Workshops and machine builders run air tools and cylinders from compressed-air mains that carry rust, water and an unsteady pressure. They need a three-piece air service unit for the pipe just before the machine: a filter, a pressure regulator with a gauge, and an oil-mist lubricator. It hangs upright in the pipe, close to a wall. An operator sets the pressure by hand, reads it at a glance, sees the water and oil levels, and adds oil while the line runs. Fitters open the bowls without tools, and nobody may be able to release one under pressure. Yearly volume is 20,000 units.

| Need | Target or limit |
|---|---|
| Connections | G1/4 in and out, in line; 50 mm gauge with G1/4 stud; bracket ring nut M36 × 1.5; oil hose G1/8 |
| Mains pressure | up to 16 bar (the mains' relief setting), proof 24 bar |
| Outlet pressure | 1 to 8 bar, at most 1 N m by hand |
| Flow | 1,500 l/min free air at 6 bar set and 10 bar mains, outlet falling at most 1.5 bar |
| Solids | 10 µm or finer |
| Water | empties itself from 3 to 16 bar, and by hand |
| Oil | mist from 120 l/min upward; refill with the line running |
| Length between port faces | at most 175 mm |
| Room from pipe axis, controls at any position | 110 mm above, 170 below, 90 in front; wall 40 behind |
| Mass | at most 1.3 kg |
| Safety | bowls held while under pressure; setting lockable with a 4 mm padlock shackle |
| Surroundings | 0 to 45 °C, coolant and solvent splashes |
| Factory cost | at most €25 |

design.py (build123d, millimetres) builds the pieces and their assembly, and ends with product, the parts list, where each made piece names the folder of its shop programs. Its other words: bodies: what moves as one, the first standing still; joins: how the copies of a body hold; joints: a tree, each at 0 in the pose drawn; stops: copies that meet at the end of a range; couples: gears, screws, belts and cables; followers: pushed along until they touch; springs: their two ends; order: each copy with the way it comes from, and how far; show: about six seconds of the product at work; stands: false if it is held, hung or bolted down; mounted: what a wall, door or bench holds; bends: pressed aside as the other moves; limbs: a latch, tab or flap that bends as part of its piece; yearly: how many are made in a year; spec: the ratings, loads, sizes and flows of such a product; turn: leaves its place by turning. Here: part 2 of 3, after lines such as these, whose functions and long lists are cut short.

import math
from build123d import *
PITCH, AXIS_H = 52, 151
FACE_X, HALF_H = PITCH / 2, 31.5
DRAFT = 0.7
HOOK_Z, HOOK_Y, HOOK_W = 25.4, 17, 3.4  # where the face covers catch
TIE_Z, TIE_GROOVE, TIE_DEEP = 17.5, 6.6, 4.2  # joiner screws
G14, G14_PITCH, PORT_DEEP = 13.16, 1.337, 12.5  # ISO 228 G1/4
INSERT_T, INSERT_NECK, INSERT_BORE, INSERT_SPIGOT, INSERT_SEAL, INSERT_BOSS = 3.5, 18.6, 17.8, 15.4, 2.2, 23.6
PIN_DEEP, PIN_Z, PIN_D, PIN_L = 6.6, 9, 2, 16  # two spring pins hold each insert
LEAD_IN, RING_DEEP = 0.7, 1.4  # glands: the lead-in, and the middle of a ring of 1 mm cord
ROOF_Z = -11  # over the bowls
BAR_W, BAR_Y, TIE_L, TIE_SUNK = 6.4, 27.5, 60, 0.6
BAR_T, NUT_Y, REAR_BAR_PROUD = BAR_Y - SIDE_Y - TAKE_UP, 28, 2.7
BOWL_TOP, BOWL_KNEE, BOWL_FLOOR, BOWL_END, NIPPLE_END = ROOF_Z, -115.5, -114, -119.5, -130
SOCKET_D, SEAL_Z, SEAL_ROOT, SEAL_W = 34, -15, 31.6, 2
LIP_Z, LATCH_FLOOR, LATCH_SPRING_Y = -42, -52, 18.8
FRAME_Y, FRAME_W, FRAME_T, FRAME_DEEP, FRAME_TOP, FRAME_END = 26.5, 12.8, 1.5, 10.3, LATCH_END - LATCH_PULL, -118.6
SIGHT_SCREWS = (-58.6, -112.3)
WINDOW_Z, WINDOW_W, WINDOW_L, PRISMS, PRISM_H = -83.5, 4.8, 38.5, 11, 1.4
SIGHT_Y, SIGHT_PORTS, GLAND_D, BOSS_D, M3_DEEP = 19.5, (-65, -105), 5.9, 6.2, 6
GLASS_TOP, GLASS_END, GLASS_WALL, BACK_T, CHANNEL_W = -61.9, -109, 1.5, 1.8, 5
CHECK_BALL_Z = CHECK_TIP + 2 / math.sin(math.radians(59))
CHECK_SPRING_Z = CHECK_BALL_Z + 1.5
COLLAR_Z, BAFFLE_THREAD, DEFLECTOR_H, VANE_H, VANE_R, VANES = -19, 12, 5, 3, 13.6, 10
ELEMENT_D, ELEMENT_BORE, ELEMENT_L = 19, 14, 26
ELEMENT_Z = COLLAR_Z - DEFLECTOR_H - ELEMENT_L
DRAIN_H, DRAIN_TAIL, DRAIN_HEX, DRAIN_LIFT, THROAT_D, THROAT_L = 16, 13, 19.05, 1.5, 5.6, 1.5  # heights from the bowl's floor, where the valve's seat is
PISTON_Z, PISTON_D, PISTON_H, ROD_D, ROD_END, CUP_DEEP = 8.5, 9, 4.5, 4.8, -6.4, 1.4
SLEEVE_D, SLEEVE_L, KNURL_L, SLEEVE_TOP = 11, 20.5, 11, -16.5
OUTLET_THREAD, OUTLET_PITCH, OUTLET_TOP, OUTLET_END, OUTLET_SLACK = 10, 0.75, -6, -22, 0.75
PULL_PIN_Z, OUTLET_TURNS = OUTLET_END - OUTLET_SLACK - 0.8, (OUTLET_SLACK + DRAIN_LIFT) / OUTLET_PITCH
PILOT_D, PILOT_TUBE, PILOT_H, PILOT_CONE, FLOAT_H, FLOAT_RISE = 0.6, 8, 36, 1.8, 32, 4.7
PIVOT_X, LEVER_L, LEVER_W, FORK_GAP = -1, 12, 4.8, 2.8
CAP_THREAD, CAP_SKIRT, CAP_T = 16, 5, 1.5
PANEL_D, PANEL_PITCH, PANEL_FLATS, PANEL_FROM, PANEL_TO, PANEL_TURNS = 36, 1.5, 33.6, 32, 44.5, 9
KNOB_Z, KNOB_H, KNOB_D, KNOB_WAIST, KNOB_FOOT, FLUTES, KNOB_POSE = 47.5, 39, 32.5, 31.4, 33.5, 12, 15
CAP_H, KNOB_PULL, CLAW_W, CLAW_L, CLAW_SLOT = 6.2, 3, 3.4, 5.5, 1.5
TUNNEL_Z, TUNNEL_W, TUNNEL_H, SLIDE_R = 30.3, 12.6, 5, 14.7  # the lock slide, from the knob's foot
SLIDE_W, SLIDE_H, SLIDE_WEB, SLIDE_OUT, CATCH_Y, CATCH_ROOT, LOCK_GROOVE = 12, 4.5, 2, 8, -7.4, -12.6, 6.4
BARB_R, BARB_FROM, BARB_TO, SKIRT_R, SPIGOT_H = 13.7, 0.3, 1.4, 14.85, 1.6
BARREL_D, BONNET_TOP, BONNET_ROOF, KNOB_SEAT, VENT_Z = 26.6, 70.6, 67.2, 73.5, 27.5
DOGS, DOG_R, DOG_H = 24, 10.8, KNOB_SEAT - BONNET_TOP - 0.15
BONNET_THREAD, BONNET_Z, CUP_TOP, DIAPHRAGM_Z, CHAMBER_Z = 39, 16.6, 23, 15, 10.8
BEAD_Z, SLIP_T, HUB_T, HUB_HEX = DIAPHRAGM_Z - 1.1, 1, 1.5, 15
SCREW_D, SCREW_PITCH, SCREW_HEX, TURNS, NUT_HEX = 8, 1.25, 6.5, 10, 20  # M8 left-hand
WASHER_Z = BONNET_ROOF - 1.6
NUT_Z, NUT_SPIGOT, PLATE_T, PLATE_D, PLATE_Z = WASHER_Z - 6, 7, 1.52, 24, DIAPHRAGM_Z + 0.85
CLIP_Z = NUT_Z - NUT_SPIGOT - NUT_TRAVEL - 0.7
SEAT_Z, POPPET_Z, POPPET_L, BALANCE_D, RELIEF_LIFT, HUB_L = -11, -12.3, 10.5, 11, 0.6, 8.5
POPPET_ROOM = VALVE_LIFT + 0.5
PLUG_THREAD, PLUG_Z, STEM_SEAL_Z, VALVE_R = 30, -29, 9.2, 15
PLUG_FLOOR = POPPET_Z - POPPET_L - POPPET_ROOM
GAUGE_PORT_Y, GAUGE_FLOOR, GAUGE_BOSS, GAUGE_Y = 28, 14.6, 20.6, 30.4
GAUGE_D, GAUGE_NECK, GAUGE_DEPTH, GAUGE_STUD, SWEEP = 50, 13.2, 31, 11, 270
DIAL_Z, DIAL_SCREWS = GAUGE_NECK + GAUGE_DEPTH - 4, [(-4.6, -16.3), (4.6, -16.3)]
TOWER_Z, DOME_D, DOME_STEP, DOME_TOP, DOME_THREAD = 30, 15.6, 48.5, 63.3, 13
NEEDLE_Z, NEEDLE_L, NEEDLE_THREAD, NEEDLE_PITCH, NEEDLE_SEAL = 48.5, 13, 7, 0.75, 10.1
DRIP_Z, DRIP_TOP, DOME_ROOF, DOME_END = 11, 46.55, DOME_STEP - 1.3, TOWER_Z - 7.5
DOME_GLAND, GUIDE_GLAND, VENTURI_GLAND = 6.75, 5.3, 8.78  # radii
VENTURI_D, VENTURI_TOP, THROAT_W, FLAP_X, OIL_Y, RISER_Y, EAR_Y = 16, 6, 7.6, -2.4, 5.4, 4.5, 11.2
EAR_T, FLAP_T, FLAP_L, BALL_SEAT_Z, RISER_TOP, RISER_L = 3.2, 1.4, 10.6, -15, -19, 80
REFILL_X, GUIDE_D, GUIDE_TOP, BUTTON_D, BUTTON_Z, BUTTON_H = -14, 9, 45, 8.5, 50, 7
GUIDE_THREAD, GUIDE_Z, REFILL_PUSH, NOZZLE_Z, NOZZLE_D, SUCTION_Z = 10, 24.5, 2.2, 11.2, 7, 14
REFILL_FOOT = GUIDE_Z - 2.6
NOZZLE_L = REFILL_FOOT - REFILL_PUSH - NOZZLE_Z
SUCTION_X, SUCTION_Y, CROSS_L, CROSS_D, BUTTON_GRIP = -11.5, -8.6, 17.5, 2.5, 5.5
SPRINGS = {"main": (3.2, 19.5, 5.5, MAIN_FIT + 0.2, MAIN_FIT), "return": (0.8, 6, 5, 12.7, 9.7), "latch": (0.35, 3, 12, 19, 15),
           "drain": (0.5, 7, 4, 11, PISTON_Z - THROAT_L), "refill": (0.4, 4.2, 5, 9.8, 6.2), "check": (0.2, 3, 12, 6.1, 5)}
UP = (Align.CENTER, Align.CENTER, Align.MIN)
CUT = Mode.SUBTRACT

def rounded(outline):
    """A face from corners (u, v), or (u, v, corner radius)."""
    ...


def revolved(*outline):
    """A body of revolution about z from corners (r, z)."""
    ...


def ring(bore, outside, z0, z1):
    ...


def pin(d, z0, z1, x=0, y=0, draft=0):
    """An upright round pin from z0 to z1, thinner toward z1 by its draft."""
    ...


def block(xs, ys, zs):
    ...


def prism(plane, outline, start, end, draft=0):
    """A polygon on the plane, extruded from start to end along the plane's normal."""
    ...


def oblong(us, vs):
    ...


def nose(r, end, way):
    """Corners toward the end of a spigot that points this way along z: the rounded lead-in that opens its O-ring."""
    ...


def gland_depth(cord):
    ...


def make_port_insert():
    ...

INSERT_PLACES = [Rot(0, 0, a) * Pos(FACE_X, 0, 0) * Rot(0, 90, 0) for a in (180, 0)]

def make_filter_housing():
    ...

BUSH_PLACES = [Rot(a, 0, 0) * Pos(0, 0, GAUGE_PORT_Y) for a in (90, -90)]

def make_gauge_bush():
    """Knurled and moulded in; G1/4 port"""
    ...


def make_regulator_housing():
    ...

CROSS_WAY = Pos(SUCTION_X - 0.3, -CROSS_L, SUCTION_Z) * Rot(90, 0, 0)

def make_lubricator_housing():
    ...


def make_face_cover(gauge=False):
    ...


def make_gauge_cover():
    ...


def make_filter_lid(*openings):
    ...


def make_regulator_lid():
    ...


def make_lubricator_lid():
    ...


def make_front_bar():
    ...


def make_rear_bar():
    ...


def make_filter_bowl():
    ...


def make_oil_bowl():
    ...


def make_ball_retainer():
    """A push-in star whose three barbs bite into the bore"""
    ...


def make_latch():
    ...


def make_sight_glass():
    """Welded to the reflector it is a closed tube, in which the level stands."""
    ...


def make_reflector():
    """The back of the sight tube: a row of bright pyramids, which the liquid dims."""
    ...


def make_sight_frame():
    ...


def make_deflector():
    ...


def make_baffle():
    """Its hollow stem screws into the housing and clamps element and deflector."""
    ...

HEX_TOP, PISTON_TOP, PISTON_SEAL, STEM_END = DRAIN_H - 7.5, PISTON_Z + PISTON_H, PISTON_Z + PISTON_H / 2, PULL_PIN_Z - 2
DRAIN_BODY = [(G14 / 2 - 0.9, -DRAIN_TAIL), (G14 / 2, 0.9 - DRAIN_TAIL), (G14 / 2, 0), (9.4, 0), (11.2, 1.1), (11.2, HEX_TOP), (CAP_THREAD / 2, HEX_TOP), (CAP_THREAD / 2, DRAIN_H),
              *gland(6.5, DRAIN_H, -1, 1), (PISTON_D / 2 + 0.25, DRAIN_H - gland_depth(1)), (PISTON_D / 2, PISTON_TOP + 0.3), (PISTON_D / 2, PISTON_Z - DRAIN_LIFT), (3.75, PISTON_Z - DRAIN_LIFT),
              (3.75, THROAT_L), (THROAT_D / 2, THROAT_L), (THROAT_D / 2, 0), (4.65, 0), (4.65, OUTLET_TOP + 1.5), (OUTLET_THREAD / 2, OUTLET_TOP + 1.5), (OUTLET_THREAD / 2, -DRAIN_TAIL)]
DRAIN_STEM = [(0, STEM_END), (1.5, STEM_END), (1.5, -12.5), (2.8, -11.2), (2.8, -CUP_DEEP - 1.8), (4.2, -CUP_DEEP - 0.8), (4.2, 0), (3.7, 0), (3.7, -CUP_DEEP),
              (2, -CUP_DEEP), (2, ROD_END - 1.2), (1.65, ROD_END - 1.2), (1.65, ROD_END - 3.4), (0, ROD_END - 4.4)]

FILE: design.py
DRAIN_PISTON = [(1.6, ROD_END), (2, ROD_END + 0.4), (2, -CUP_DEEP - 1.1), (1.55, -CUP_DEEP - 1.1), (1.55, -CUP_DEEP), (ROD_D / 2, -CUP_DEEP), (ROD_D / 2, 0), (1.8, 0), (1.8, PISTON_Z),
                (PISTON_D / 2 - 0.05, PISTON_Z), (PISTON_D / 2 - 0.05, PISTON_SEAL - 0.75), (3.61, PISTON_SEAL - 0.75), (3.61, PISTON_SEAL + 0.75), (PISTON_D / 2 - 0.05, PISTON_SEAL + 0.75),
                (PISTON_D / 2 - 0.05, PISTON_TOP), (0.2, PISTON_TOP), (0.2, PISTON_TOP - 2.07), (0.75, PISTON_TOP - 2.4), (0.75, ROD_END)]  # M4, and a bleed hole
DRAIN_SCREW = [(3.4, OUTLET_END), (4, OUTLET_END + 0.6), (4, SLEEVE_TOP), (4.7, SLEEVE_TOP), (4.7, -DRAIN_TAIL - 1), (5.5, -DRAIN_TAIL - 1), (5.5, -DRAIN_TAIL), (4.5, -DRAIN_TAIL), (4.5, 1.5 - DRAIN_TAIL),
               (OUTLET_THREAD / 2, 1.5 - DRAIN_TAIL), (OUTLET_THREAD / 2, OUTLET_TOP - 0.5), (4.5, OUTLET_TOP), (3.5, OUTLET_TOP), (3.5, -DRAIN_TAIL - 1.5), (2.4, -DRAIN_TAIL - 2.16), (2.4, OUTLET_END)]
DRAIN_SLEEVE = [(SLEEVE_D / 2 - 0.5, -SLEEVE_L), (SLEEVE_D / 2, 0.5 - SLEEVE_L), (SLEEVE_D / 2, -0.5), (SLEEVE_D / 2 - 0.5, 0), (4, 0), (4, -10), (3.5, -10), (3.5, -SLEEVE_L)]
DRAIN_INLET_Z, STEM_HOLES = THROAT_L + 1.7, (ROD_END - 2.4, PULL_PIN_Z)


def make_drain_body():
    with BuildPart() as body:
        with BuildSketch():
            RegularPolygon(DRAIN_HEX / 2, 6, major_radius=False)
        extrude(amount=DRAIN_H, both=True)
        add(revolved(*DRAIN_BODY), mode=Mode.INTERSECT)
        with Locations((0, 0, DRAIN_INLET_Z)):
            Cylinder(1.5, DRAIN_HEX + 1, rotation=(90, 0, 0), mode=CUT)
    return body.part


def make_drain_stem():
    """Its cup walls the seal in, and the cup's rim limits the squeeze. One cross hole vents the bleed, one takes the pull pin."""
    with BuildPart() as stem:
        add(revolved(*DRAIN_STEM))
        with Locations([(0, 0, z) for z in STEM_HOLES]):
            Cylinder(0.75, 10, rotation=(0, 90, 0), mode=CUT)
    return stem.part


def make_drain_seal():
    return revolved((ROD_D / 2, -CUP_DEEP), (3.7, -CUP_DEEP), (3.7, -0.5), (3.45, 0.25, 0.25), (2.9, 0.25, 0.25), (ROD_D / 2, -0.5))


def make_drain_screw():
    """The outlet. Unscrewed by its sleeve, it draws the valve open by the pull pin, and stays so."""
    return revolved(*DRAIN_SCREW)


def make_drain_sleeve():
    return revolved(*DRAIN_SLEEVE)


def make_drain_piston():
    with BuildPart() as piston:
        add(revolved(*DRAIN_PISTON))
        add(block((-PISTON_D, PISTON_D), (-0.6, 0.6), (PISTON_TOP - 0.8, PISTON_TOP)), mode=CUT)  # screwdriver slot
    return piston.part


def make_drain_cap():
    """Screws onto the drain's cylinder, guides the float, and carries the pilot seat and the lever."""
    r, top, spigot = PILOT_TUBE / 2, PILOT_H - PILOT_CONE, 0.1 - gland_depth(1)
    with BuildPart() as cap:
        add(revolved((2.4, spigot), (5.72, spigot), (5.72, 0), (CAP_THREAD / 2, 0), (CAP_THREAD / 2, -CAP_SKIRT), (9.8, -CAP_SKIRT), (9.7, CAP_T), (r + 0.35, CAP_T), (r, top),
                     (1.1, top), (0.4, PILOT_H), (0, PILOT_H), (0, top - 1.5), (2.05, top - 1.5)))
        with BuildSketch(Plane.XY.offset(top)):
            with Locations((PIVOT_X, 0)):
                Rectangle(3, PILOT_TUBE)
                Rectangle(3, LEVER_W + 0.3, mode=CUT)
            Circle(r, mode=Mode.INTERSECT)
        extrude(amount=PILOT_CONE + 1.5, taper=DRAFT)
        add(pin(PILOT_D, 0, PILOT_H), mode=CUT)
        for hole in pivot_holes(1):
            add(Pos(0, 0, PILOT_H) * hole, mode=CUT)
    return cap.part


def pivot_holes(d):
    """From both sides, level with the pilot seat, so that the pad lifts straight off it."""
    return [Pos(PIVOT_X, 0) * Rot(-90 * s, 0, 0) * pin(d, FORK_GAP / 2, PILOT_TUBE) for s in (1, -1)]


FLOAT_TOP = CAP_T + FLOAT_H - PILOT_H


def make_float():
    """The lever's pins stop it at the floor of its counterbore."""
    floor = FLOAT_H - FLOAT_TOP - FLOAT_RISE - 0.55
    return revolved((4.9, 0, 1), (12.7, 0, 1), (12.35, FLOAT_H, 1), (6.6, FLOAT_H), (6.5, floor), (4.6, floor))


def make_float_lever():
    """Origin on the pilot seat. The float's lift is multiplied twelve times at the pad."""
    tip, rest, heel = PIVOT_X + LEVER_L, FLOAT_TOP + 0.3, PIVOT_X - 1.5
    with BuildPart() as lever:
        add(prism(Plane.XZ, [(heel, -1.45, 1.4), (0.5, -1.45, 1), (1.5, 0.2), (2.4, 0.2), (3, 0.6), (tip - 2.4, 0.2), (tip - 1, rest, 0.5), (tip, rest, 0.5), (tip, 1.4, 1), (2, 2.4), (heel, 2.4, 1)], -LEVER_W / 2, LEVER_W / 2))
        add(block((heel, 2), (-FORK_GAP / 2, FORK_GAP / 2), (-2, 0.2)), mode=CUT)
        add([pin(2, 0, 1.3), *pivot_holes(1.2)], mode=CUT)
    return lever.part


def make_pilot_pad():
    return pin(2.3, -0.05, 1.3)


# ---------------------------------------------------------------- regulator

def bonnet_room():
    with BuildPart() as room:
        add(revolved((0, BONNET_Z), (15.7, BONNET_Z), (15, PANEL_TO - 3.5), (11.9, PANEL_TO - 1), (0, PANEL_TO - 1)))
        with BuildSketch(Plane.XY.offset(BONNET_ROOF)):  # keeps the spring nut from turning
            RegularPolygon(NUT_HEX / 2 + 0.1, 6, major_radius=False)
        extrude(amount=PANEL_TO - 3 - BONNET_ROOF, taper=-0.5)
        add(pin(SCREW_D + 0.2, BONNET_ROOF, BONNET_TOP))
        with PolarLocations(0, 6, 30):  # ribs that stop the spring plate
            add(prism(Plane.XY, oblong((10.7, 17), (-1.1, 1.1)), PLATE_Z + PLATE_T + RELIEF_LIFT, PANEL_TO, -0.5), mode=CUT)
    return room.part


def panel_groove():
    """One turn of the M36x1.5 panel thread, which shows above the lid."""
    r, deep = PANEL_D / 2, 0.6 * PANEL_PITCH
    with BuildPart() as groove:
        with BuildLine():
            Helix(PANEL_PITCH, PANEL_PITCH, r)
        with BuildSketch(Plane.XZ):
            Polygon((r - deep, -0.14), (r + 0.05, -0.69), (r + 0.05, 0.69), (r - deep, 0.14), align=None)
        sweep(is_frenet=True)
    return groove.part


def dog(width, foot, tip):
    """A pointed locking tooth, which finds its gap from any angle"""
    w, flank = width / 2, tip + math.copysign(width / 2, foot - tip)
    return prism(Plane.YZ, [(-w, foot), (w, foot), (w, flank), (0, tip, 0.15), (-w, flank)], DOG_R, BARREL_D / 2 + 0.4)


def make_bonnet():
    r, foot, panel = BARREL_D / 2, BONNET_THREAD / 2, PANEL_D / 2
    track, locked, free = BARB_R - 0.05, KNOB_Z + BARB_TO, KNOB_Z + BARB_FROM + KNOB_PULL
    with BuildPart() as bonnet:
        add(revolved((0, BONNET_Z), (foot, BONNET_Z), (foot, CUP_TOP), (panel, CUP_TOP + 0.2), (panel, PANEL_TO - 1), (panel - 1.2, PANEL_TO),
                     (14.8, PANEL_TO + 0.6), (14.8, KNOB_Z), (track, KNOB_Z),
                     (track, locked), (BARB_R + 0.3, (locked + free) / 2), (track, free),  # detent bead for the knob's claws
                     (track, free + 1.2), (r, free + 2), (r, BONNET_TOP), (8.7, BONNET_TOP), (8.4, KNOB_SEAT), (6.6, KNOB_SEAT), (6.3, BONNET_TOP), (0, BONNET_TOP)))
        turn = Rot(0, 0, 90) * panel_groove()
        for k in range(PANEL_TURNS):
            add(Pos(0, 0, PANEL_FROM + (k - 0.5) * PANEL_PITCH) * turn, mode=CUT)
        with PolarLocations(0, 2):
            add(block((-10, 10), (PANEL_FLATS / 2, 20), (PANEL_FROM - 2, PANEL_TO + 1)), mode=CUT)
        with PolarLocations(0, DOGS, 180 / DOGS):
            add(dog(1.15, BONNET_TOP, BONNET_TOP + DOG_H) & pin(BARREL_D - 0.2, BONNET_TOP, KNOB_SEAT))
        add(bonnet_room(), mode=CUT)
        with Locations((0, 0, VENT_Z)):  # vents for the relieved air, under the lid
            Cylinder(1.25, PANEL_D + 1, rotation=(0, 90, 0), mode=CUT)
    return bonnet.part


def knob_outside(less):
    with BuildPart() as body:
        with BuildSketch(Plane.XZ):
            with BuildLine():
                waist = Spline((KNOB_FOOT / 2 - less, 0), (KNOB_WAIST / 2 - less, 22.5), (KNOB_D / 2 - less - 0.1, KNOB_H))
                Polyline(waist @ 1, (0, KNOB_H), (0, 0), waist @ 0)
            make_face()
        revolve()
    return body.part


KNOB_ROOF, TUNNEL_FLOOR, TUNNEL_X = KNOB_H - 2.8, KNOB_SEAT - KNOB_Z, TUNNEL_W / 2 + 1.7
HUB_Z, HUB_TOP, CAP_HOOK_X, KNOB_ROUND = TUNNEL_Z + TUNNEL_H / 2, KNOB_H - 1.2, 11.2, 1


def knob_room():
    """Up to the roof on both sides of the lock slide's tunnel, whose wall has a window for the slide's catch"""
    with BuildPart() as room:
        add(revolved((0, 0), (SKIRT_R, 0), (SKIRT_R - 0.1, CLAW_L), (BARB_R, CLAW_L), (BARREL_D / 2 + 0.1, KNOB_ROOF), (0, KNOB_ROOF)), rotation=(0, 0, 90))
        add(prism(Plane.XY, oblong((-TUNNEL_X, TUNNEL_X), (-KNOB_D, KNOB_D)), TUNNEL_FLOOR, KNOB_H, -DRAFT), mode=CUT)
        fillet(room.edges().filter_by_position(Axis.Z, TUNNEL_FLOOR + 1, KNOB_H), KNOB_ROUND)
        add(prism(Plane.XY, oblong((TUNNEL_W / 2 - 0.3, TUNNEL_X + 1), (CATCH_Y - 0.85, CATCH_Y + 0.85)), TUNNEL_FLOOR, HUB_Z, 0.5))
        add(pin(SCREW_D + 0.4, TUNNEL_FLOOR, TUNNEL_Z - 2))
    return room.part


def tunnel(side):
    """Its front half or its rear half, drafted toward the middle."""
    return prism(Plane.XZ, oblong((-TUNNEL_W / 2, TUNNEL_W / 2), (TUNNEL_Z - TUNNEL_H / 2, HUB_Z)), -side * KNOB_FOOT / 2, 0, 0.5)


def claw_slots(z):
    """The slots beside the front claw and the rear one, from this height up."""
    return [block((s * CLAW_W / 2, s * (CLAW_W / 2 + CLAW_SLOT)), (y * 13, y * 20), (z, CLAW_L)) for s in (1, -1) for y in (1, -1)]


def make_knob():
    barb, wing = revolved((BARB_R, BARB_FROM + 0.4), (BARB_R + 0.5, BARB_FROM), (15.6, BARB_FROM), (15.6, BARB_TO), (BARB_R + 0.3, BARB_TO), (BARB_R, BARB_TO - 0.3)), CLAW_W / 2 + CLAW_SLOT - 0.4
    with BuildPart() as knob:
        with PolarLocations(0, FLUTES, 180 / FLUTES):
            add(prism(Plane.XY, [(14, -2.6), (17.5, -1.2), (17.5, 1.2), (14, 2.6)], 0, KNOB_H))
        add(knob_outside(0), mode=Mode.INTERSECT)
        add(knob_outside(0.7))
        add(revolved((12.5, KNOB_H), (14.4, KNOB_H), (14.4, KNOB_H + SPIGOT_H), (12.6, KNOB_H + SPIGOT_H)))  # spigot for the cap
        add([knob_room(), *claw_slots(0), tunnel(1), tunnel(-1)], mode=CUT)
        with BuildSketch(Plane.XY.offset(KNOB_H)):  # cores out the tunnel's roof round the hub
            Circle(12.5)
            Rectangle(TUNNEL_W, KNOB_D, mode=Mode.INTERSECT)
        extrude(amount=HUB_Z + 2 - KNOB_H, taper=1, mode=CUT)
        add(pin(10.4, HUB_Z + 1, HUB_TOP, draft=1))
        for s in (1, -1):  # barbs on both sides of each claw
            add(barb & block((s * CLAW_W / 2, s * wing), (-20, 20), (0, 2)))
        for start in (60, 240):
            with PolarLocations(0, 5, start, 5 * 360 / DOGS):
                add(dog(1.4, TUNNEL_FLOOR, TUNNEL_FLOOR - DOG_H))
        with BuildSketch(Plane.XY.offset(HUB_Z - 0.3)):
            RegularPolygon(SCREW_HEX / 2 + 0.15, 6, major_radius=False)
        extrude(amount=8, taper=-0.5, mode=CUT)
        with Locations((0, 0, KNOB_ROOF)), GridLocations(2 * CAP_HOOK_X - 1.6, 0, 2, 1):  # for the cap's hooks
            Box(1.8, HOOK_W + 0.4, KNOB_H, align=UP, mode=CUT)
    return knob.part


def make_lock_slide():
    """Pushed out, its keyhole grips the screw's groove, so that the knob can't be pulled; a padlock in its eye keeps it out."""
    w = SLIDE_W / 2
    with BuildPart() as slide:
        with BuildSketch():
            Circle(SLIDE_R)
            Rectangle(SLIDE_W, KNOB_D, mode=Mode.INTERSECT)
            with Locations((0, -10.3)):  # for a shackle up to 4 thick
                Circle(2.1, mode=CUT)
            with Locations((0, 0.4)):
                SlotCenterToCenter(0.8, SCREW_D + 0.4, rotation=90, mode=CUT)
            with Locations((0, SLIDE_OUT / 2)):
                SlotCenterToCenter(SLIDE_OUT, LOCK_GROOVE + 0.2, rotation=90, mode=CUT)
            slit = [(w - 1.9, CATCH_ROOT), (w - 0.9, CATCH_ROOT), (w - 0.9, CATCH_Y + 0.9), (w, CATCH_Y + 0.9), (w, CATCH_Y + 1.9), (w - 1.9, CATCH_Y + 1.9)]
            add(rounded(slit), mode=CUT)  # frees a sprung catch, which holds it in and out
            add(rounded([(w - 0.5, CATCH_Y - 0.9), (w, CATCH_Y - 0.9), (w + 0.65, CATCH_Y, 0.4), (w, CATCH_Y + 0.9), (w - 0.5, CATCH_Y + 0.9)]))
        extrude(amount=SLIDE_H, taper=0.5)
        with BuildSketch(Plane.XY.offset(SLIDE_WEB)):  # room for the screw above its groove
            with Locations((0, SLIDE_OUT / 2)):
                SlotCenterToCenter(SLIDE_OUT, SCREW_D + 0.4, rotation=90)
        extrude(amount=SLIDE_H, mode=CUT)
    return slide.part


def make_knob_cap():
    r, x, z = KNOB_D / 2, CAP_HOOK_X, KNOB_ROOF - KNOB_H - 0.1
    hook = [(x - 2, CAP_H - 1), (x + 0.7, CAP_H - 1), (x + 0.6, 0), (x, 0), (x, z), (x + 0.6, z), (x + 0.6, z - 0.2), (x - 0.1, z - 1.3), (x - 2, z - 1.3)]
    with BuildPart() as cap:
        add(revolved((14.5, 0), (r + 0.05, 0), (r - 0.05, CAP_H, 0.5), (r - 1.5, CAP_H), (r - 1.7, CAP_H - 0.4), (0, CAP_H - 0.4), (0, CAP_H - 1.6), (14.4, CAP_H - 1.6, KNOB_ROUND), (14.5, SPIGOT_H)))
        with PolarLocations(0, 2):  # hooks
            add(prism(Plane.XZ, hook, -HOOK_W, HOOK_W) & prism(Plane.XY, oblong((x - 1.1, x + 2), (-HOOK_W / 2, HOOK_W / 2)), CAP_H - 1, -6, DRAFT))
        for start in (-44, 136):  # finger grips
            with PolarLocations(r + 0.15, 5, start, 35):
                Cylinder(0.5, CAP_H, align=UP, mode=CUT)
    return cap.part


HEX_FROM, HEX_TO = KNOB_Z + HUB_Z - 0.5 - WASHER_Z, KNOB_Z + HUB_TOP + KNOB_PULL - WASHER_Z
SCREW_TIP, SCREW_TOP, SCREW_END_D = CLIP_Z - 1.8 - WASHER_Z, HEX_TO + 1.8, 6.2
SLIDE_Z = TUNNEL_Z - SLIDE_H / 2
# Root, start, width: two for the DIN 6799 rings that stop the nut and the pulled knob, one for the lock slide
SCREW_GROOVES = [(6, CLIP_Z - WASHER_Z - 0.05, 0.75), (5, HEX_TO, 0.75), (LOCK_GROOVE, KNOB_Z + SLIDE_Z - 0.5 - WASHER_Z, SLIDE_WEB + 1)]


def make_adjusting_screw():
    r = SCREW_D / 2
    with BuildPart() as screw:
        add(revolved((0, SCREW_TIP), (r - 0.7, SCREW_TIP), (r, SCREW_TIP + 0.7), (r, -2), (7, -2, 0.4), (7, 0, 0.4), (r, 0), (r, HEX_FROM), (0, HEX_FROM)))
        with BuildSketch(Plane.XY.offset(HEX_FROM)):
            RegularPolygon(SCREW_HEX / 2, 6, major_radius=False)
        extrude(amount=HEX_TO - HEX_FROM)
        add(pin(SCREW_END_D, HEX_TO, SCREW_TOP))
        for root, z, width in SCREW_GROOVES:
            add(ring(root, 10, z, z + width), mode=CUT)
    return screw.part


def make_spring_nut():
    with BuildPart() as nut:
        with BuildSketch():
            RegularPolygon(NUT_HEX / 2, 6, major_radius=False)
        extrude(amount=4, taper=1.5)
        add(pin(12.7, 0, -NUT_SPIGOT, draft=1.5))
        Hole(SCREW_D / 2)
    return nut.part


def make_spring_plate():
    return ring(6.2, PLATE_D, 0, PLATE_T)


def make_diaphragm():
    bead = BEAD_Z - DIAPHRAGM_Z
    with BuildPart() as diaphragm:
        with BuildSketch(Plane.XZ):
            with BuildLine():
                Polyline((12.9, 0), (4.3, 0), (4.3, 1), (12.3, 1))
                ThreePointArc((12.3, 1), (13.9, 2.2), (15.5, 1))
                Polyline((15.5, 1), (18.2, 1), (18.2, bead + 0.3), (17.9, bead), (16.9, bead), (16.6, bead + 0.3), (16.6, 0), (14.9, 0))
                ThreePointArc((14.9, 0), (13.9, 1.2), (12.9, 0))
            make_face()
        revolve()
    return diaphragm.part


def make_slip_ring():
    """Keeps the bonnet from dragging the diaphragm round"""
    return ring(31, 37, 0, SLIP_T)


def make_relief_hub():
    """M6, with a hexagon to hold it by and a shoulder that sets the diaphragm's squeeze; the stem's tip shuts its hole"""
    shoulder = PLATE_Z - DIAPHRAGM_Z
    with BuildPart() as hub:
        with BuildSketch():
            RegularPolygon(HUB_HEX / 2, 6, major_radius=False)
        extrude(amount=-HUB_T)
        add(revolved((0, 0), (4, 0), (4, shoulder), (3, shoulder), (3, HUB_L), (0, HUB_L)))
        add(revolved((0, -HUB_T), (1.5, -HUB_T), (0.8, 0.7 - HUB_T), (0.95, HUB_L), (0, HUB_L)), mode=CUT)
    return hub.part


STEM_TIP, STEM_SEAL = DIAPHRAGM_Z - 0.8 - POPPET_Z - 2, STEM_SEAL_Z - POPPET_Z - 2
VALVE_STEM = [(0, -5), (1.26, -5), (1.26, 0), (2, 0), (2, STEM_SEAL - 0.75), (1.3, STEM_SEAL - 0.75), (1.3, STEM_SEAL + 0.75), (2, STEM_SEAL + 0.75), (2, STEM_TIP - 1.2), (0.6, STEM_TIP + 0.2), (0, STEM_TIP + 0.2)]
POPPET_SEAL, POPPET_POCKET, BALANCE_HOLE_X = 1.75 - POPPET_L, PLUG_FLOOR + SPRINGS["return"][4] - POPPET_Z, 2.5
POPPET = [(BALANCE_D / 2 - 0.1, -POPPET_L), (BALANCE_D / 2 - 0.1, POPPET_SEAL - 0.75), (4.68, POPPET_SEAL - 0.75), (4.68, POPPET_SEAL + 0.75), (BALANCE_D / 2 - 0.1, POPPET_SEAL + 0.75),
          (BALANCE_D / 2 - 0.1, -2), (7, -2), (7, 0), (3.6, 0), (3.6, 2), (1.25, 2), (1.25, POPPET_POCKET), (3.25, POPPET_POCKET), (3.25, -POPPET_L)]


def make_valve_stem():
    return revolved(*VALVE_STEM)


def make_poppet():
    with BuildPart() as poppet:
        add(revolved(*POPPET))
        add(pin(1, 2, POPPET_POCKET, x=BALANCE_HOLE_X), mode=CUT)  # lets outlet pressure under the poppet
    return poppet.part


def make_poppet_seal():
    return ring(7.2, 14, 0, 1.5)


def make_bottom_plug():
    r, floor, top = PLUG_THREAD / 2, PLUG_FLOOR - PLUG_Z, POPPET_Z - 2.3 - POPPET_ROOM - PLUG_Z
    with BuildPart() as plug:
        add(revolved((0, -2.5), (r + 2.77, -2.5), (r + 2.8, 0), (r + 1.1, 0), (r + 1.1, LEAD_IN), (r, LEAD_IN), *nose(r, 9, 1), (r - 2.8, 9), (r - 3, 1), (7.7, 1),
                     (7.5, top), (BALANCE_D / 2 + 0.3, top), (BALANCE_D / 2, top - 0.8), (BALANCE_D / 2, floor), (0, floor)))
        with BuildSketch(Plane.XY.offset(-2.5)):
            RegularPolygon(4.05, 6, major_radius=False)
        extrude(amount=3.3, taper=DRAFT, mode=CUT)
    return plug.part


# ---------------------------------------------------------------- lubricator

def make_venturi():
    r, top = VENTURI_D / 2, VENTURI_TOP - ROOF_Z
    ball = BALL_SEAT_Z - ROOF_Z
    with BuildPart() as venturi:
        with BuildSketch():
            Circle(r + 1.8)
            SlotCenterToCenter(2 * EAR_Y, 5, rotation=90)
            with GridLocations(0, 2 * EAR_Y, 1, 2):
                Circle(1.2, mode=CUT)
        extrude(amount=-EAR_T, taper=DRAFT)
        add(pin(VENTURI_D + 0.1, 0, top, draft=DRAFT))
        add(pin(2 * VENTURI_GLAND - 0.2, 0, LEAD_IN))
        add(prism(Plane.YZ, [(-THROAT_W / 2, 6), (THROAT_W / 2, 6), (THROAT_W / 2 + 0.15, top), (-THROAT_W / 2 - 0.15, top)], -r - 1, r + 1), mode=CUT)
        add(pin(12.4, -EAR_T, 4, draft=1), mode=CUT)
        add(pin(7, 4, ball - 2.5, y=RISER_Y, draft=DRAFT))
        add(Pos(0, RISER_Y) * revolved((0, ball - 2.5), (2.1, ball - 2.5), (2.1, ball), (1.78, ball), (1.72, ball + 4.5), (0, ball + 4.5)), mode=CUT)  # socket of the seat, and ball chamber
        add(pin(1.6, top, ball + 4.5, y=OIL_Y), mode=CUT)
    return venturi.part


def make_flap():
    """The disc seals the oil way; the tongue narrows the throat and bends with the flow"""
    with BuildPart() as flap:
        add(pin(VENTURI_D - 0.6, 0, 1.25))
        add(block((FLAP_X - FLAP_T / 2, FLAP_X + FLAP_T / 2), (0.3 - THROAT_W / 2, THROAT_W / 2 - 0.3), (0, -FLAP_L)))
        add(block((FLAP_X - 2, FLAP_X + FLAP_T / 2), (-THROAT_W / 2 - 0.15, THROAT_W / 2 + 0.15), (0, -1)))  # keys it in the throat
        add(pin(2.8, 0, 2), mode=CUT)
        add(pin(1.6, 0, 2, y=OIL_Y), mode=CUT)
    return flap.part


def barbed_tail(bore):
    """Takes the 5 x 3 riser tube, down from z = 0"""
    return [(1.62, 0), (1.62, -3), (1.85, -3), (1.4, -6), (bore / 2, -6)]


def make_ball_seat():
    """Welded into the venturi, it shuts the check ball in"""
    top = BALL_SEAT_Z - RISER_TOP
    return revolved(*barbed_tail(1.4), (0.8, top - 1.2), (1.25, top), (2.08, top), (2.08, top - 2.5), (3.4, top - 2.5), (3.4, 0))


def make_riser():
    return ring(3, 5, -RISER_L, 0)


def make_strainer():
    return revolved(*barbed_tail(1.6), (0.8, 5), (0, 5), (0, 7), (3, 7), (3, 0))


def seal_neck(bore, thread):
    """Corners from a flange down to its thread, with the groove for a ring of 1 mm cord that seals in this bore."""
    return [(bore - 0.1, 0), (bore - 0.1, -LEAD_IN), (bore - 0.75, -LEAD_IN), (bore - 0.75, -gland_depth(1)), (thread / 2, -gland_depth(1))]


DOME_BORE = (4.6, 4.35)  # radii at its foot and under its roof


def make_sight_dome():
    step, top, roof, end, thread = DOME_STEP - TOWER_Z, DOME_TOP - TOWER_Z, DOME_ROOF - TOWER_Z, DOME_END - TOWER_Z, NEEDLE_THREAD / 2
    stop = NEEDLE_Z + 4 + 2 * NEEDLE_PITCH - TOWER_Z
    return revolved((DOME_D / 2, 0), *seal_neck(DOME_GLAND, DOME_THREAD), (DOME_THREAD / 2, end), (DOME_BORE[0], end), (DOME_BORE[1], roof), (thread, roof),
                    (thread, stop), (3.1, stop), (2.85, stop + LEAD_IN), (2.85, top), (5.6, top, 1.2), (5.85, step), (7.25, step, 1))


def make_drip_tube():
    """The needle's seat. Three fins centre it in the dome, and are welded to the dome's roof"""
    top, roof, foot = DRIP_TOP - DRIP_Z, DOME_ROOF - DRIP_Z, 0.3
    lean = (DOME_BORE[0] - DOME_BORE[1]) / (DOME_ROOF - DOME_END)
    with BuildPart() as tube:
        with PolarLocations(0, 3, 30):
            add(prism(Plane.XY, oblong((3, 5.5), (-0.9, 0.9)), foot, roof, 0.5))
        add(revolved((3.6, foot), (DOME_BORE[1] + lean * (roof - foot), foot), (DOME_BORE[1], roof), (3.3, roof)), mode=Mode.INTERSECT)
        add(revolved((3.4, foot), (4.3, foot), (3.55, top), (0.85, top), (0.6, top - 0.3), (0.6, top - 4), (1.5, top - 4), (1.6, top - 1.5), (2.4, top - 1.5), (2.75, 2.9), (3.07, 2.9), (3.07, foot + LEAD_IN)))
    return tube.part


NEEDLE = [(0, -4.5), (0.3, -4.5), (0.75, 0), (3, 0), (NEEDLE_THREAD / 2, 0.5), (NEEDLE_THREAD / 2, 4), (2.75, 4), (2.75, NEEDLE_SEAL - 0.75), (2.02, NEEDLE_SEAL - 0.75), (2.02, NEEDLE_SEAL + 0.75),
          (2.75, NEEDLE_SEAL + 0.75), (2.75, NEEDLE_L - 0.3), (2.45, NEEDLE_L), (0, NEEDLE_L)]


def make_metering_screw():
    with BuildPart() as needle:
        add(revolved(*NEEDLE))
        add(block((-3, 3), (-0.6, 0.6), (NEEDLE_L - 1, NEEDLE_L)), mode=CUT)
    return needle.part


MIX = SUCTION_Z - NOZZLE_Z
NOZZLE_SEAT = REFILL_FOOT - SPRINGS["refill"][4] - NOZZLE_Z
NOZZLE = [(NOZZLE_D / 2 + 0.03, 0), (NOZZLE_D / 2 + 0.03, MIX - 1), (2.5, MIX - 1), (2.5, MIX + 1), (NOZZLE_D / 2 + 0.03, MIX + 1), (NOZZLE_D / 2 + 0.03, NOZZLE_L),
          (2.25, NOZZLE_L), (2.25, NOZZLE_SEAT), (0.7, NOZZLE_SEAT), (0.7, MIX), (0.4, MIX - 0.2), (0.4, 0)]


def make_refill_nozzle():
    """Feeds the bowl with air; once the button opens its exhaust, its jet draws the air out of the bowl.
    Knurled, and pressed in hot"""
    with BuildPart() as nozzle:
        add(revolved(*NOZZLE))
        with Locations((0, 0, MIX)):
            Cylinder(0.75, NOZZLE_D, rotation=(0, 90, 0), mode=CUT)
    return nozzle.part


def make_blanking_plug():
    """Shuts the cross way"""
    r = CROSS_D / 2 - 0.03
    return revolved((0, -2.5), (r - 0.1, -2.5), (r, 0), (2.75, 0), (2.7, 1.6), (0, 1.6))


def make_refill_guide():
    r, end, top = GUIDE_THREAD / 2, GUIDE_Z - TOWER_Z, GUIDE_TOP - TOWER_Z
    return revolved((6.1, 0), *seal_neck(GUIDE_GLAND, GUIDE_THREAD), (r, end), (3.8, end), (3.1, end + 0.7), (3.3, top),  # the cone is the valve's seat
                    (GUIDE_D / 2 - 0.2, top), (GUIDE_D / 2 - 0.2, top - 1.3), (GUIDE_D / 2 - 0.05, top - 1.5), (GUIDE_D / 2 + 0.1, 1.3), (6.1, 1.3))

def make_refill_stem():
    top, foot = BUTTON_Z - GUIDE_Z, REFILL_FOOT - GUIDE_Z
    with BuildPart() as stem:
        with BuildSketch(Plane.XY.offset(1.5)):  # legs between which the jet blows off
            Rectangle(1.2, 6)
            with GridLocations(4.8, 0, 2, 1):
                Rectangle(1.2, 1.4)
            Circle(2.95, mode=Mode.INTERSECT)
        extrude(amount=top - 1.5)
        add(revolved((0, foot + 1), (3.7, foot + 1), (3.7, -0.6), (2.1, -0.6), (2.1, 1), (2.95, 1), (2.95, 1.8), (0, 1.8)))  # its O-ring lifts straight off the seat
        add(pin(6, top, top + BUTTON_GRIP))  # M6
        add(pin(2.8, top + BUTTON_GRIP, top + 1.5, draft=1), mode=CUT)
        add(block((-3.4, 3.4), (-0.6, 0.6), (foot, foot + 1)))
        add(block((-0.6, 0.6), (-3.4, 3.4), (foot, foot + 1)))
    return stem.part


def make_refill_button():
    r = BUTTON_D / 2
    return revolved((3, 0), (r, 0), (r - 0.1, BUTTON_H - 0.3, 1.2), (0, BUTTON_H), (0, BUTTON_GRIP), (3, BUTTON_GRIP))


def make_spring(name):
    wire, outside, _, _, fitted = SPRINGS[name]
    return ring(outside - 2 * wire, outside, 0, fitted)


# ---------------------------------------------------------------- bought parts

def make_o_ring(bore, cord):
    return Torus((bore + cord) / 2, cord / 2)


def make_nut(d, flats, height):
    with BuildPart() as nut:
        with BuildSketch():
            RegularPolygon(flats / 2, 6, major_radius=False)
            Circle(d / 2, mode=CUT)
        extrude(amount=height)
        r, bevel = 0.6 * flats, 0.06 * flats
        add(revolved((0, 0), (0.49 * flats, 0), (r, bevel), (r, height - bevel), (0.49 * flats, height), (0, height)), mode=Mode.INTERSECT)
    return nut.part


def make_spring_pin():
    with BuildPart() as body:
        add(ring(PIN_D - 0.8, PIN_D, -PIN_L, 0))
        add(block((0, PIN_D), (-0.12, 0.12), (-PIN_L, 0)), mode=CUT)
    return body.part


def cross_recess(top, size):
    return [prism(plane, [(-size / 2, top), (size / 2, top), (0.3, top - size / 2), (-0.3, top - size / 2)], -size / 9, size / 9) for plane in (Plane.XZ, Plane.YZ)]


def make_joiner_screw():
    with BuildPart() as screw:
        add(revolved((0, 0), (2.75, 0), (2.75, -0.2), (1.5, -1.45), (1.5, -TIE_L), (0, -TIE_L)))
        add(cross_recess(0, 3.2), rotation=(0, 0, 45), mode=CUT)
    return screw.part


def make_sight_screw():
    with BuildPart() as screw:
        add(revolved((0, 3), (2.75, 3, 0.6), (2.75, 0), (1.5, 0), (1.5, -10), (0, -10)))
        with BuildSketch(Plane.XY.offset(3)):  # hexalobular socket T10
            Circle(1.4)
            with PolarLocations(1.5, 6):
                Circle(0.5, mode=CUT)
        extrude(amount=-1.3, mode=CUT)
    return screw.part


def make_tapping_screw(d, length, head, height):
    with BuildPart() as screw:
        add(revolved((0, height), (head / 2, height, 0.8), (head / 2, 0), (d / 2, 0), (d / 2, 1.8 - length), (0.25, -length), (0, -length)))
        add(cross_recess(height, d), mode=CUT)
    return screw.part


def make_e_clip(root, outside, gap):
    with BuildPart() as clip:
        add(ring(root, outside, 0, 0.7))
        add(block((0, outside), (-gap / 2, gap / 2), (0, 1)), mode=CUT)
    return clip.part


def make_port_plug():
    with BuildPart() as plug:
        add(revolved((0, 3), (8.5, 3), (9, 2.5), (9, 0), (G14 / 2, 0), (G14 / 2, -11), (G14 / 2 - 1, -12), (0, -12)))
        with BuildSketch(Plane.XY.offset(3)):
            RegularPolygon(3, 6, major_radius=False)
        extrude(amount=-7, mode=CUT)
    return plug.part


def make_gauge_stem():
    with BuildPart() as stem:
        Box(14, 14, GAUGE_NECK, align=UP)
        add(revolved((1.25, 0), (G14 / 2, 0), (G14 / 2, 0.7 - GAUGE_STUD), (G14 / 2 - 0.7, -GAUGE_STUD), (2.5, -GAUGE_STUD), (2.5, -GAUGE_STUD - 2), (1.25, -GAUGE_STUD - 2)))  # EN 837-1 G1/4 stud
    return stem.part


def make_gauge_case():
    r, front = GAUGE_D / 2, GAUGE_NECK + GAUGE_DEPTH
    with BuildPart() as case:
        add(revolved((0, GAUGE_NECK), (r, GAUGE_NECK, 1.5), (r, front - 1), (r - 1.2, front - 1), (r - 1.2, DIAL_Z), (0, DIAL_Z)))
        with Locations(Plane.XY.offset(DIAL_Z)), Locations(DIAL_SCREWS):
            Hole(0.8, 5)
    return case.part


def make_gauge_window():
    r, front = GAUGE_D / 2, GAUGE_NECK + GAUGE_DEPTH
    return revolved((0, front - 0.2), (r - 2, front - 0.2), (r - 2, DIAL_Z + 0.5), (r - 1.2, DIAL_Z + 0.5), (r - 1.2, front - 1), (r, front - 1), (r, front + 0.8, 1.2), (0, front + 0.8))


def make_gauge_dial():
    zero, psi = 90 + SWEEP / 2, SWEEP / 145  # 10 bar are 145 psi
    with BuildPart() as dial:
        with BuildSketch(Plane.XY.offset(DIAL_Z)):
            Circle(GAUGE_D / 2 - 1.3)
            for radius, count, span, length, width in ((16.2, 11, SWEEP, 2.6, 0.8), (15.6, 21, SWEEP, 1.4, 0.3), (13.1, 15, 140 * psi, 2.4, 0.7), (13.7, 30, SWEEP, 1.2, 0.25)):
                with PolarLocations(radius, count, zero, -span, endpoint=True):
                    Rectangle(length, width, mode=CUT)
            with Locations(DIAL_SCREWS):
                Circle(0.9, mode=CUT)
        extrude(amount=0.5)
    return dial.part


def make_gauge_pointer():
    with BuildPart() as pointer:
        with BuildSketch(Plane.XY.offset(DIAL_Z + 1.8)):
            Circle(3)
            with Locations(Rot(0, 0, SWEEP / 2)):
                Polygon((-1.1, 0), (-1.3, -3.5), (-3, -7.5), (-2.2, -9), (2.2, -9), (3, -7.5), (1.3, -3.5), (1.1, 0), (0.25, 18.5), (-0.25, 18.5), align=None)
        extrude(amount=0.4)
        add(pin(1.5, DIAL_Z + 0.5, DIAL_Z + 2.4))
    return pointer.part


def make_dial_screw():
    with BuildPart() as screw:
        add(revolved((0, -4), (0.8, -4), (0.8, 0), (1.6, 0), (1.6, 1, 0.7), (0, 1)))
        add(cross_recess(1, 1.6), mode=CUT)
    return screw.part


# ---------------------------------------------------------------- assembly

FILTER, REGULATOR, LUBRICATOR = MODULES = [Pos(x, 0, AXIS_H) for x in (-PITCH, 0, PITCH)]
BOWLS, JOINTS = (FILTER, LUBRICATOR), [Pos(x, 0, AXIS_H) for x in (-FACE_X, FACE_X)]
FRONT, REAR, HALF_TURN, FLIP = Rot(90, 0, 0), Rot(-90, 0, 0), Rot(0, 0, 180), Rot(180, 0, 0)
UPRIGHT = Rot(0, 0, 90)
DRAIN, REFILL = FILTER * Pos(0, 0, BOWL_FLOOR), LUBRICATOR * Pos(REFILL_X, 0, 0)
PILOT = DRAIN * Pos(0, 0, DRAIN_H + PILOT_H)
GAUGE, KNOB = REGULATOR * Pos(0, -GAUGE_Y, 0) * FRONT, REGULATOR * Pos(0, 0, KNOB_Z) * Rot(0, 0, KNOB_POSE)


def at(z):
    return Pos(0, 0, z)


def on_pad(y, z=WINDOW_Z):
    return [bowl * Pos(0, -y, z) * FRONT * UPRIGHT for bowl in BOWLS]


if __name__ == "__main__":
    insert, cover, gauge_cover, front_bar, rear_bar = make_port_insert(), make_face_cover(), make_gauge_cover(), make_front_bar(), make_rear_bar()
    latch, reflector, glass, frame = make_latch(), make_reflector(), make_sight_glass(), make_sight_frame()
    tie, sight_screw, spring_pin = make_joiner_screw(), make_sight_screw(), make_spring_pin()
    assembly = Compound(children=[
        FILTER * make_filter_housing(),  # Filter housing-1
        REGULATOR * make_regulator_housing(),  # Regulator housing-1
        LUBRICATOR * make_lubricator_housing(),  # Lubricator housing-1
        *[module * place * insert for module in MODULES for place in INSERT_PLACES],  # Port insert
        *[module * place * at(INSERT_SEAL / 2 - PORT_DEEP) * make_o_ring(15, 1.5) for module in MODULES for place in INSERT_PLACES],  # Insert O-ring
        *[module * Pos(s * (FACE_X - PIN_DEEP), -PIN_L / 2, z) * FRONT * Rot(0, 0, math.copysign(90, z)) * spring_pin for module in MODULES for s in (-1, 1) for z in (PIN_Z, -PIN_Z)],  # Insert pin
        *[REGULATOR * place * make_gauge_bush() for place in BUSH_PLACES],  # Gauge bush
        *[module * side * cover for module in BOWLS for side in (at(0), HALF_TURN)],  # Face cover
        *[REGULATOR * side * gauge_cover for side in (at(0), HALF_TURN)],  # Gauge cover
        FILTER * at(HALF_H) * make_filter_lid(),  # Filter lid-1
        REGULATOR * at(HALF_H) * make_regulator_lid(),  # Regulator lid-1
        LUBRICATOR * at(HALF_H) * make_lubricator_lid(),  # Lubricator lid-1
        *[joint * Pos(0, -BAR_Y, 0) * FRONT * UPRIGHT * front_bar for joint in JOINTS],  # Front bar
        *[joint * Pos(0, BAR_Y, 0) * REAR * UPRIGHT * rear_bar for joint in JOINTS],  # Rear bar
        *[joint * Pos(0, TIE_SUNK - BAR_Y, z) * FRONT * tie for joint in JOINTS for z in (TIE_Z, -TIE_Z)],  # Joiner screw
        *[joint * Pos(0, NUT_Y, z) * REAR * make_nut(3, 5.5, 2.4) for joint in JOINTS for z in (TIE_Z, -TIE_Z)],  # Joiner nut
        *[joint * Rot(0, 90, 0) * make_o_ring(20, 1.8) for joint in JOINTS],  # Joiner O-ring
        FILTER * make_filter_bowl(),  # Filter bowl-1
        LUBRICATOR * make_oil_bowl(),  # Oil bowl-1
        *[bowl * at(SEAL_Z) * make_o_ring(31.5, 1.5) for bowl in BOWLS],  # Bowl O-ring
        *[bowl * latch for bowl in BOWLS],  # Latch
        *[bowl * Pos(0, -LATCH_SPRING_Y, LATCH_FLOOR) * make_spring("latch") for bowl in BOWLS],  # Latch spring
        *[place * make_o_ring(3.5, 1.5) for z in SIGHT_PORTS for place in on_pad(SIGHT_Y - LEAD_IN - 0.8, z)],  # Sight O-ring
        *[place * reflector for place in on_pad(SIGHT_Y + BACK_T)],  # Reflector
        *[place * glass for place in on_pad(SIGHT_Y + BACK_T)],  # Sight glass
        *[place * frame for place in on_pad(FRAME_Y)],  # Sight frame
        *[place * sight_screw for z in SIGHT_SCREWS for place in on_pad(FRAME_Y, z)],  # Sight screw
        FILTER * at(COLLAR_Z - DEFLECTOR_H) * make_deflector(),  # Deflector-1
        FILTER * at(ELEMENT_Z) * ring(ELEMENT_BORE, ELEMENT_D, 0, ELEMENT_L),  # Filter element-1
        FILTER * at(ELEMENT_Z) * make_baffle(),  # Baffle-1
        DRAIN * make_drain_body(),  # Drain body-1
        DRAIN * at(-0.6) * make_o_ring(13, 1.5),  # Drain O-ring-1
        FILTER * at(BOWL_END - 3) * make_nut(G14, 17, 3),  # Drain nut-1
        DRAIN * make_drain_stem(),  # Drain stem-1
        DRAIN * make_drain_seal(),  # Drain seal-1
        DRAIN * make_drain_screw(),  # Drain screw-1
        DRAIN * at(PULL_PIN_Z) * Rot(0, 90, 0) * pin(1.6, -3, 3),  # Pull pin-1
        DRAIN * at(SLEEVE_TOP) * make_drain_sleeve(),  # Drain sleeve-1
        DRAIN * make_drain_piston(),  # Drain piston-1
        DRAIN * at(PISTON_SEAL) * make_o_ring(7, 1),  # Piston O-ring-1
        DRAIN * at(THROAT_L) * make_spring("drain"),  # Drain spring-1
        DRAIN * at(DRAIN_H - RING_DEEP) * make_o_ring(11, 1),  # Cap O-ring-1
        DRAIN * at(DRAIN_H) * make_drain_cap(),  # Drain cap-1
        DRAIN * at(DRAIN_H + CAP_T) * make_float(),  # Float-1
        PILOT * make_float_lever(),  # Float lever-1
        PILOT * make_pilot_pad(),  # Pilot pad-1
        *[PILOT * Pos(PIVOT_X, 0) * side * at(FORK_GAP / 2) * pin(1.08, 0, 4) for side in (FRONT, REAR)],  # Lever pin
        REGULATOR * make_bonnet(),  # Bonnet-1
        KNOB * make_knob(),  # Knob-1
        KNOB * at(SLIDE_Z) * make_lock_slide(),  # Lock slide-1
        KNOB * at(KNOB_H) * make_knob_cap(),  # Knob cap-1
        KNOB * at(WASHER_Z - KNOB_Z) * make_adjusting_screw(),  # Adjusting screw-1
        REGULATOR * at(WASHER_Z) * ring(8.4, 16, 0, 1.6),  # Thrust washer-1
        REGULATOR * at(NUT_Z) * make_spring_nut(),  # Spring nut-1
        REGULATOR * at(CLIP_Z) * make_e_clip(6, 12, 5.26),  # Stop ring-1
        REGULATOR * at(WASHER_Z + HEX_TO) * make_e_clip(5, 11, 4.11),  # Knob ring-1
        REGULATOR * at(PLATE_Z + PLATE_T) * make_spring("main"),  # Main spring-1
        REGULATOR * at(PLATE_Z) * make_spring_plate(),  # Spring plate-1
        REGULATOR * at(DIAPHRAGM_Z) * make_diaphragm(),  # Diaphragm-1
        REGULATOR * at(BONNET_Z - SLIP_T) * make_slip_ring(),  # Slip ring-1
        REGULATOR * at(DIAPHRAGM_Z) * make_relief_hub(),  # Relief hub-1
        REGULATOR * at(PLATE_Z + PLATE_T) * make_nut(6, 10, 5.2),  # Hub nut-1
        REGULATOR * at(POPPET_Z + 2) * make_valve_stem(),  # Valve stem-1
        REGULATOR * at(STEM_SEAL_Z) * make_o_ring(2.5, 1),  # Stem O-ring-1
        REGULATOR * at(POPPET_Z) * make_poppet(),  # Poppet-1
        REGULATOR * at(POPPET_Z) * make_poppet_seal(),  # Poppet seal-1
        REGULATOR * at(POPPET_Z + POPPET_SEAL) * make_o_ring(9, 1),  # Poppet O-ring-1
        REGULATOR * at(PLUG_FLOOR) * make_spring("return"),  # Return spring-1
        REGULATOR * at(PLUG_Z) * make_bottom_plug(),  # Bottom plug-1
        REGULATOR * at(PLUG_Z + LEAD_IN + 1) * make_o_ring(30, 1.5),  # Plug O-ring-1
        REGULATOR * Pos(0, GAUGE_PORT_Y + 1.5, 0) * REAR * make_port_plug(),  # Port plug-1
        REGULATOR * Pos(0, GAUGE_PORT_Y, 0) * REAR * ring(13.3, 18, 0, 1.5),  # Plug washer-1
        REGULATOR * Pos(0, -GAUGE_FLOOR, 0) * FRONT * ring(5, 10, 0, 6),  # Gauge seal-1
        GAUGE * make_gauge_stem(),  # Gauge stem-1
        GAUGE * make_gauge_case(),  # Gauge case-1
        GAUGE * make_gauge_dial(),  # Gauge dial-1
        GAUGE * make_gauge_pointer(),  # Gauge pointer-1
        GAUGE * make_gauge_window(),  # Gauge window-1
        *[GAUGE * Pos(x, y, DIAL_Z + 0.5) * make_dial_screw() for x, y in DIAL_SCREWS],  # Dial screw
        LUBRICATOR * at(ROOF_Z) * make_venturi(),  # Venturi-1
        LUBRICATOR * at(ROOF_Z + RING_DEEP) * make_o_ring(16, 1),  # Venturi O-ring-1
        LUBRICATOR * at(VENTURI_TOP) * make_flap(),  # Flap-1
        *[LUBRICATOR * Pos(0, y, ROOF_Z - EAR_T) * FLIP * make_tapping_screw(2.2, 9.5, 4.2, 1.8) for y in (EAR_Y, -EAR_Y)],  # Venturi screw
        LUBRICATOR * Pos(0, RISER_Y, RISER_TOP) * make_ball_seat(),  # Ball seat-1
        LUBRICATOR * Pos(0, RISER_Y, RISER_TOP) * make_riser(),  # Riser-1
        LUBRICATOR * Pos(0, RISER_Y, BALL_SEAT_Z + 0.83) * Sphere(1.5),  # Oil check ball-1
        LUBRICATOR * Pos(0, RISER_Y, RISER_TOP - RISER_L) * FLIP * make_strainer(),  # Strainer-1
        LUBRICATOR * at(TOWER_Z) * make_sight_dome(),  # Sight dome-1
        LUBRICATOR * at(TOWER_Z - RING_DEEP) * make_o_ring(12, 1),  # Dome O-ring-1
        LUBRICATOR * at(DRIP_Z + 1.7) * make_o_ring(4.5, 1),  # Drip O-ring-1
        LUBRICATOR * at(DRIP_Z) * make_drip_tube(),  # Drip tube-1
        LUBRICATOR * at(NEEDLE_Z) * make_metering_screw(),  # Metering screw-1
        LUBRICATOR * at(NEEDLE_Z + NEEDLE_SEAL) * make_o_ring(4, 1),  # Needle O-ring-1
        REFILL * at(NOZZLE_Z) * make_refill_nozzle(),  # Refill nozzle-1
        REFILL * at(NOZZLE_Z + NOZZLE_SEAT) * make_spring("refill"),  # Refill spring-1
        REFILL * at(TOWER_Z) * make_refill_guide(),  # Refill guide-1
        REFILL * at(TOWER_Z - RING_DEEP) * make_o_ring(9, 1),  # Guide O-ring-1
        REFILL * at(GUIDE_Z) * make_refill_stem(),  # Refill stem-1
        REFILL * at(GUIDE_Z + 0.2) * make_o_ring(4, 1.5),  # Refill O-ring-1
        REFILL * at(BUTTON_Z) * make_refill_button(),  # Refill button-1
        LUBRICATOR * CROSS_WAY * make_blanking_plug(),  # Blanking plug-1
        LUBRICATOR * at(CHECK_BALL_Z) * Sphere(2),  # Refill check ball-1
        LUBRICATOR * at(CHECK_SPRING_Z) * make_spring("check"),  # Check spring-1
        LUBRICATOR * at(CHECK_SPRING_Z + SPRINGS["check"][4]) * make_ball_retainer(),  # Ball retainer-1
    ])


def made(name, material, finish, *threads, **more):
    return {name: {"folder": name.lower().replace(" ", "_"), "material": material, "finish": finish, **({"threads": list(threads)} if threads else {}), **more}}


def bought(name, sold_as, material=None, finish=None, *threads, **more):
    return {name: {k: v for k, v in {"bought": sold_as, "material": material, "finish": finish, "threads": list(threads), **more}.items() if v}}


def thread(male, d, pitch, z0, z1, x=0, y=0):
    return {"male": male, "d": d, "pitch": pitch, "from": [x, y, z0], "to": [x, y, z1]}


def spot(place, x=0, y=0, z=0):
    return [round(v, 3) for v in (place * Pos(x, y, z)).position]


def joint(name, kind, on, moves, place, axis, span, **more):
    return {"name": name, "type": kind, "on": on, "moves": moves, "at": spot(place), "axis": axis, "range": span, **more}


def coil(copy, kind, place, lower, upper):
    return {"copy": copy, "from": [lower, spot(place)], "to": [upper, spot(place, z=SPRINGS[kind][4])]}


def put(way, *copies, travel=60):
    """One step for each copy, or list of copies, all from the same side."""
    return [{"put": c if isinstance(c, list) else [c], "from": way, "travel": travel} for c in copies]
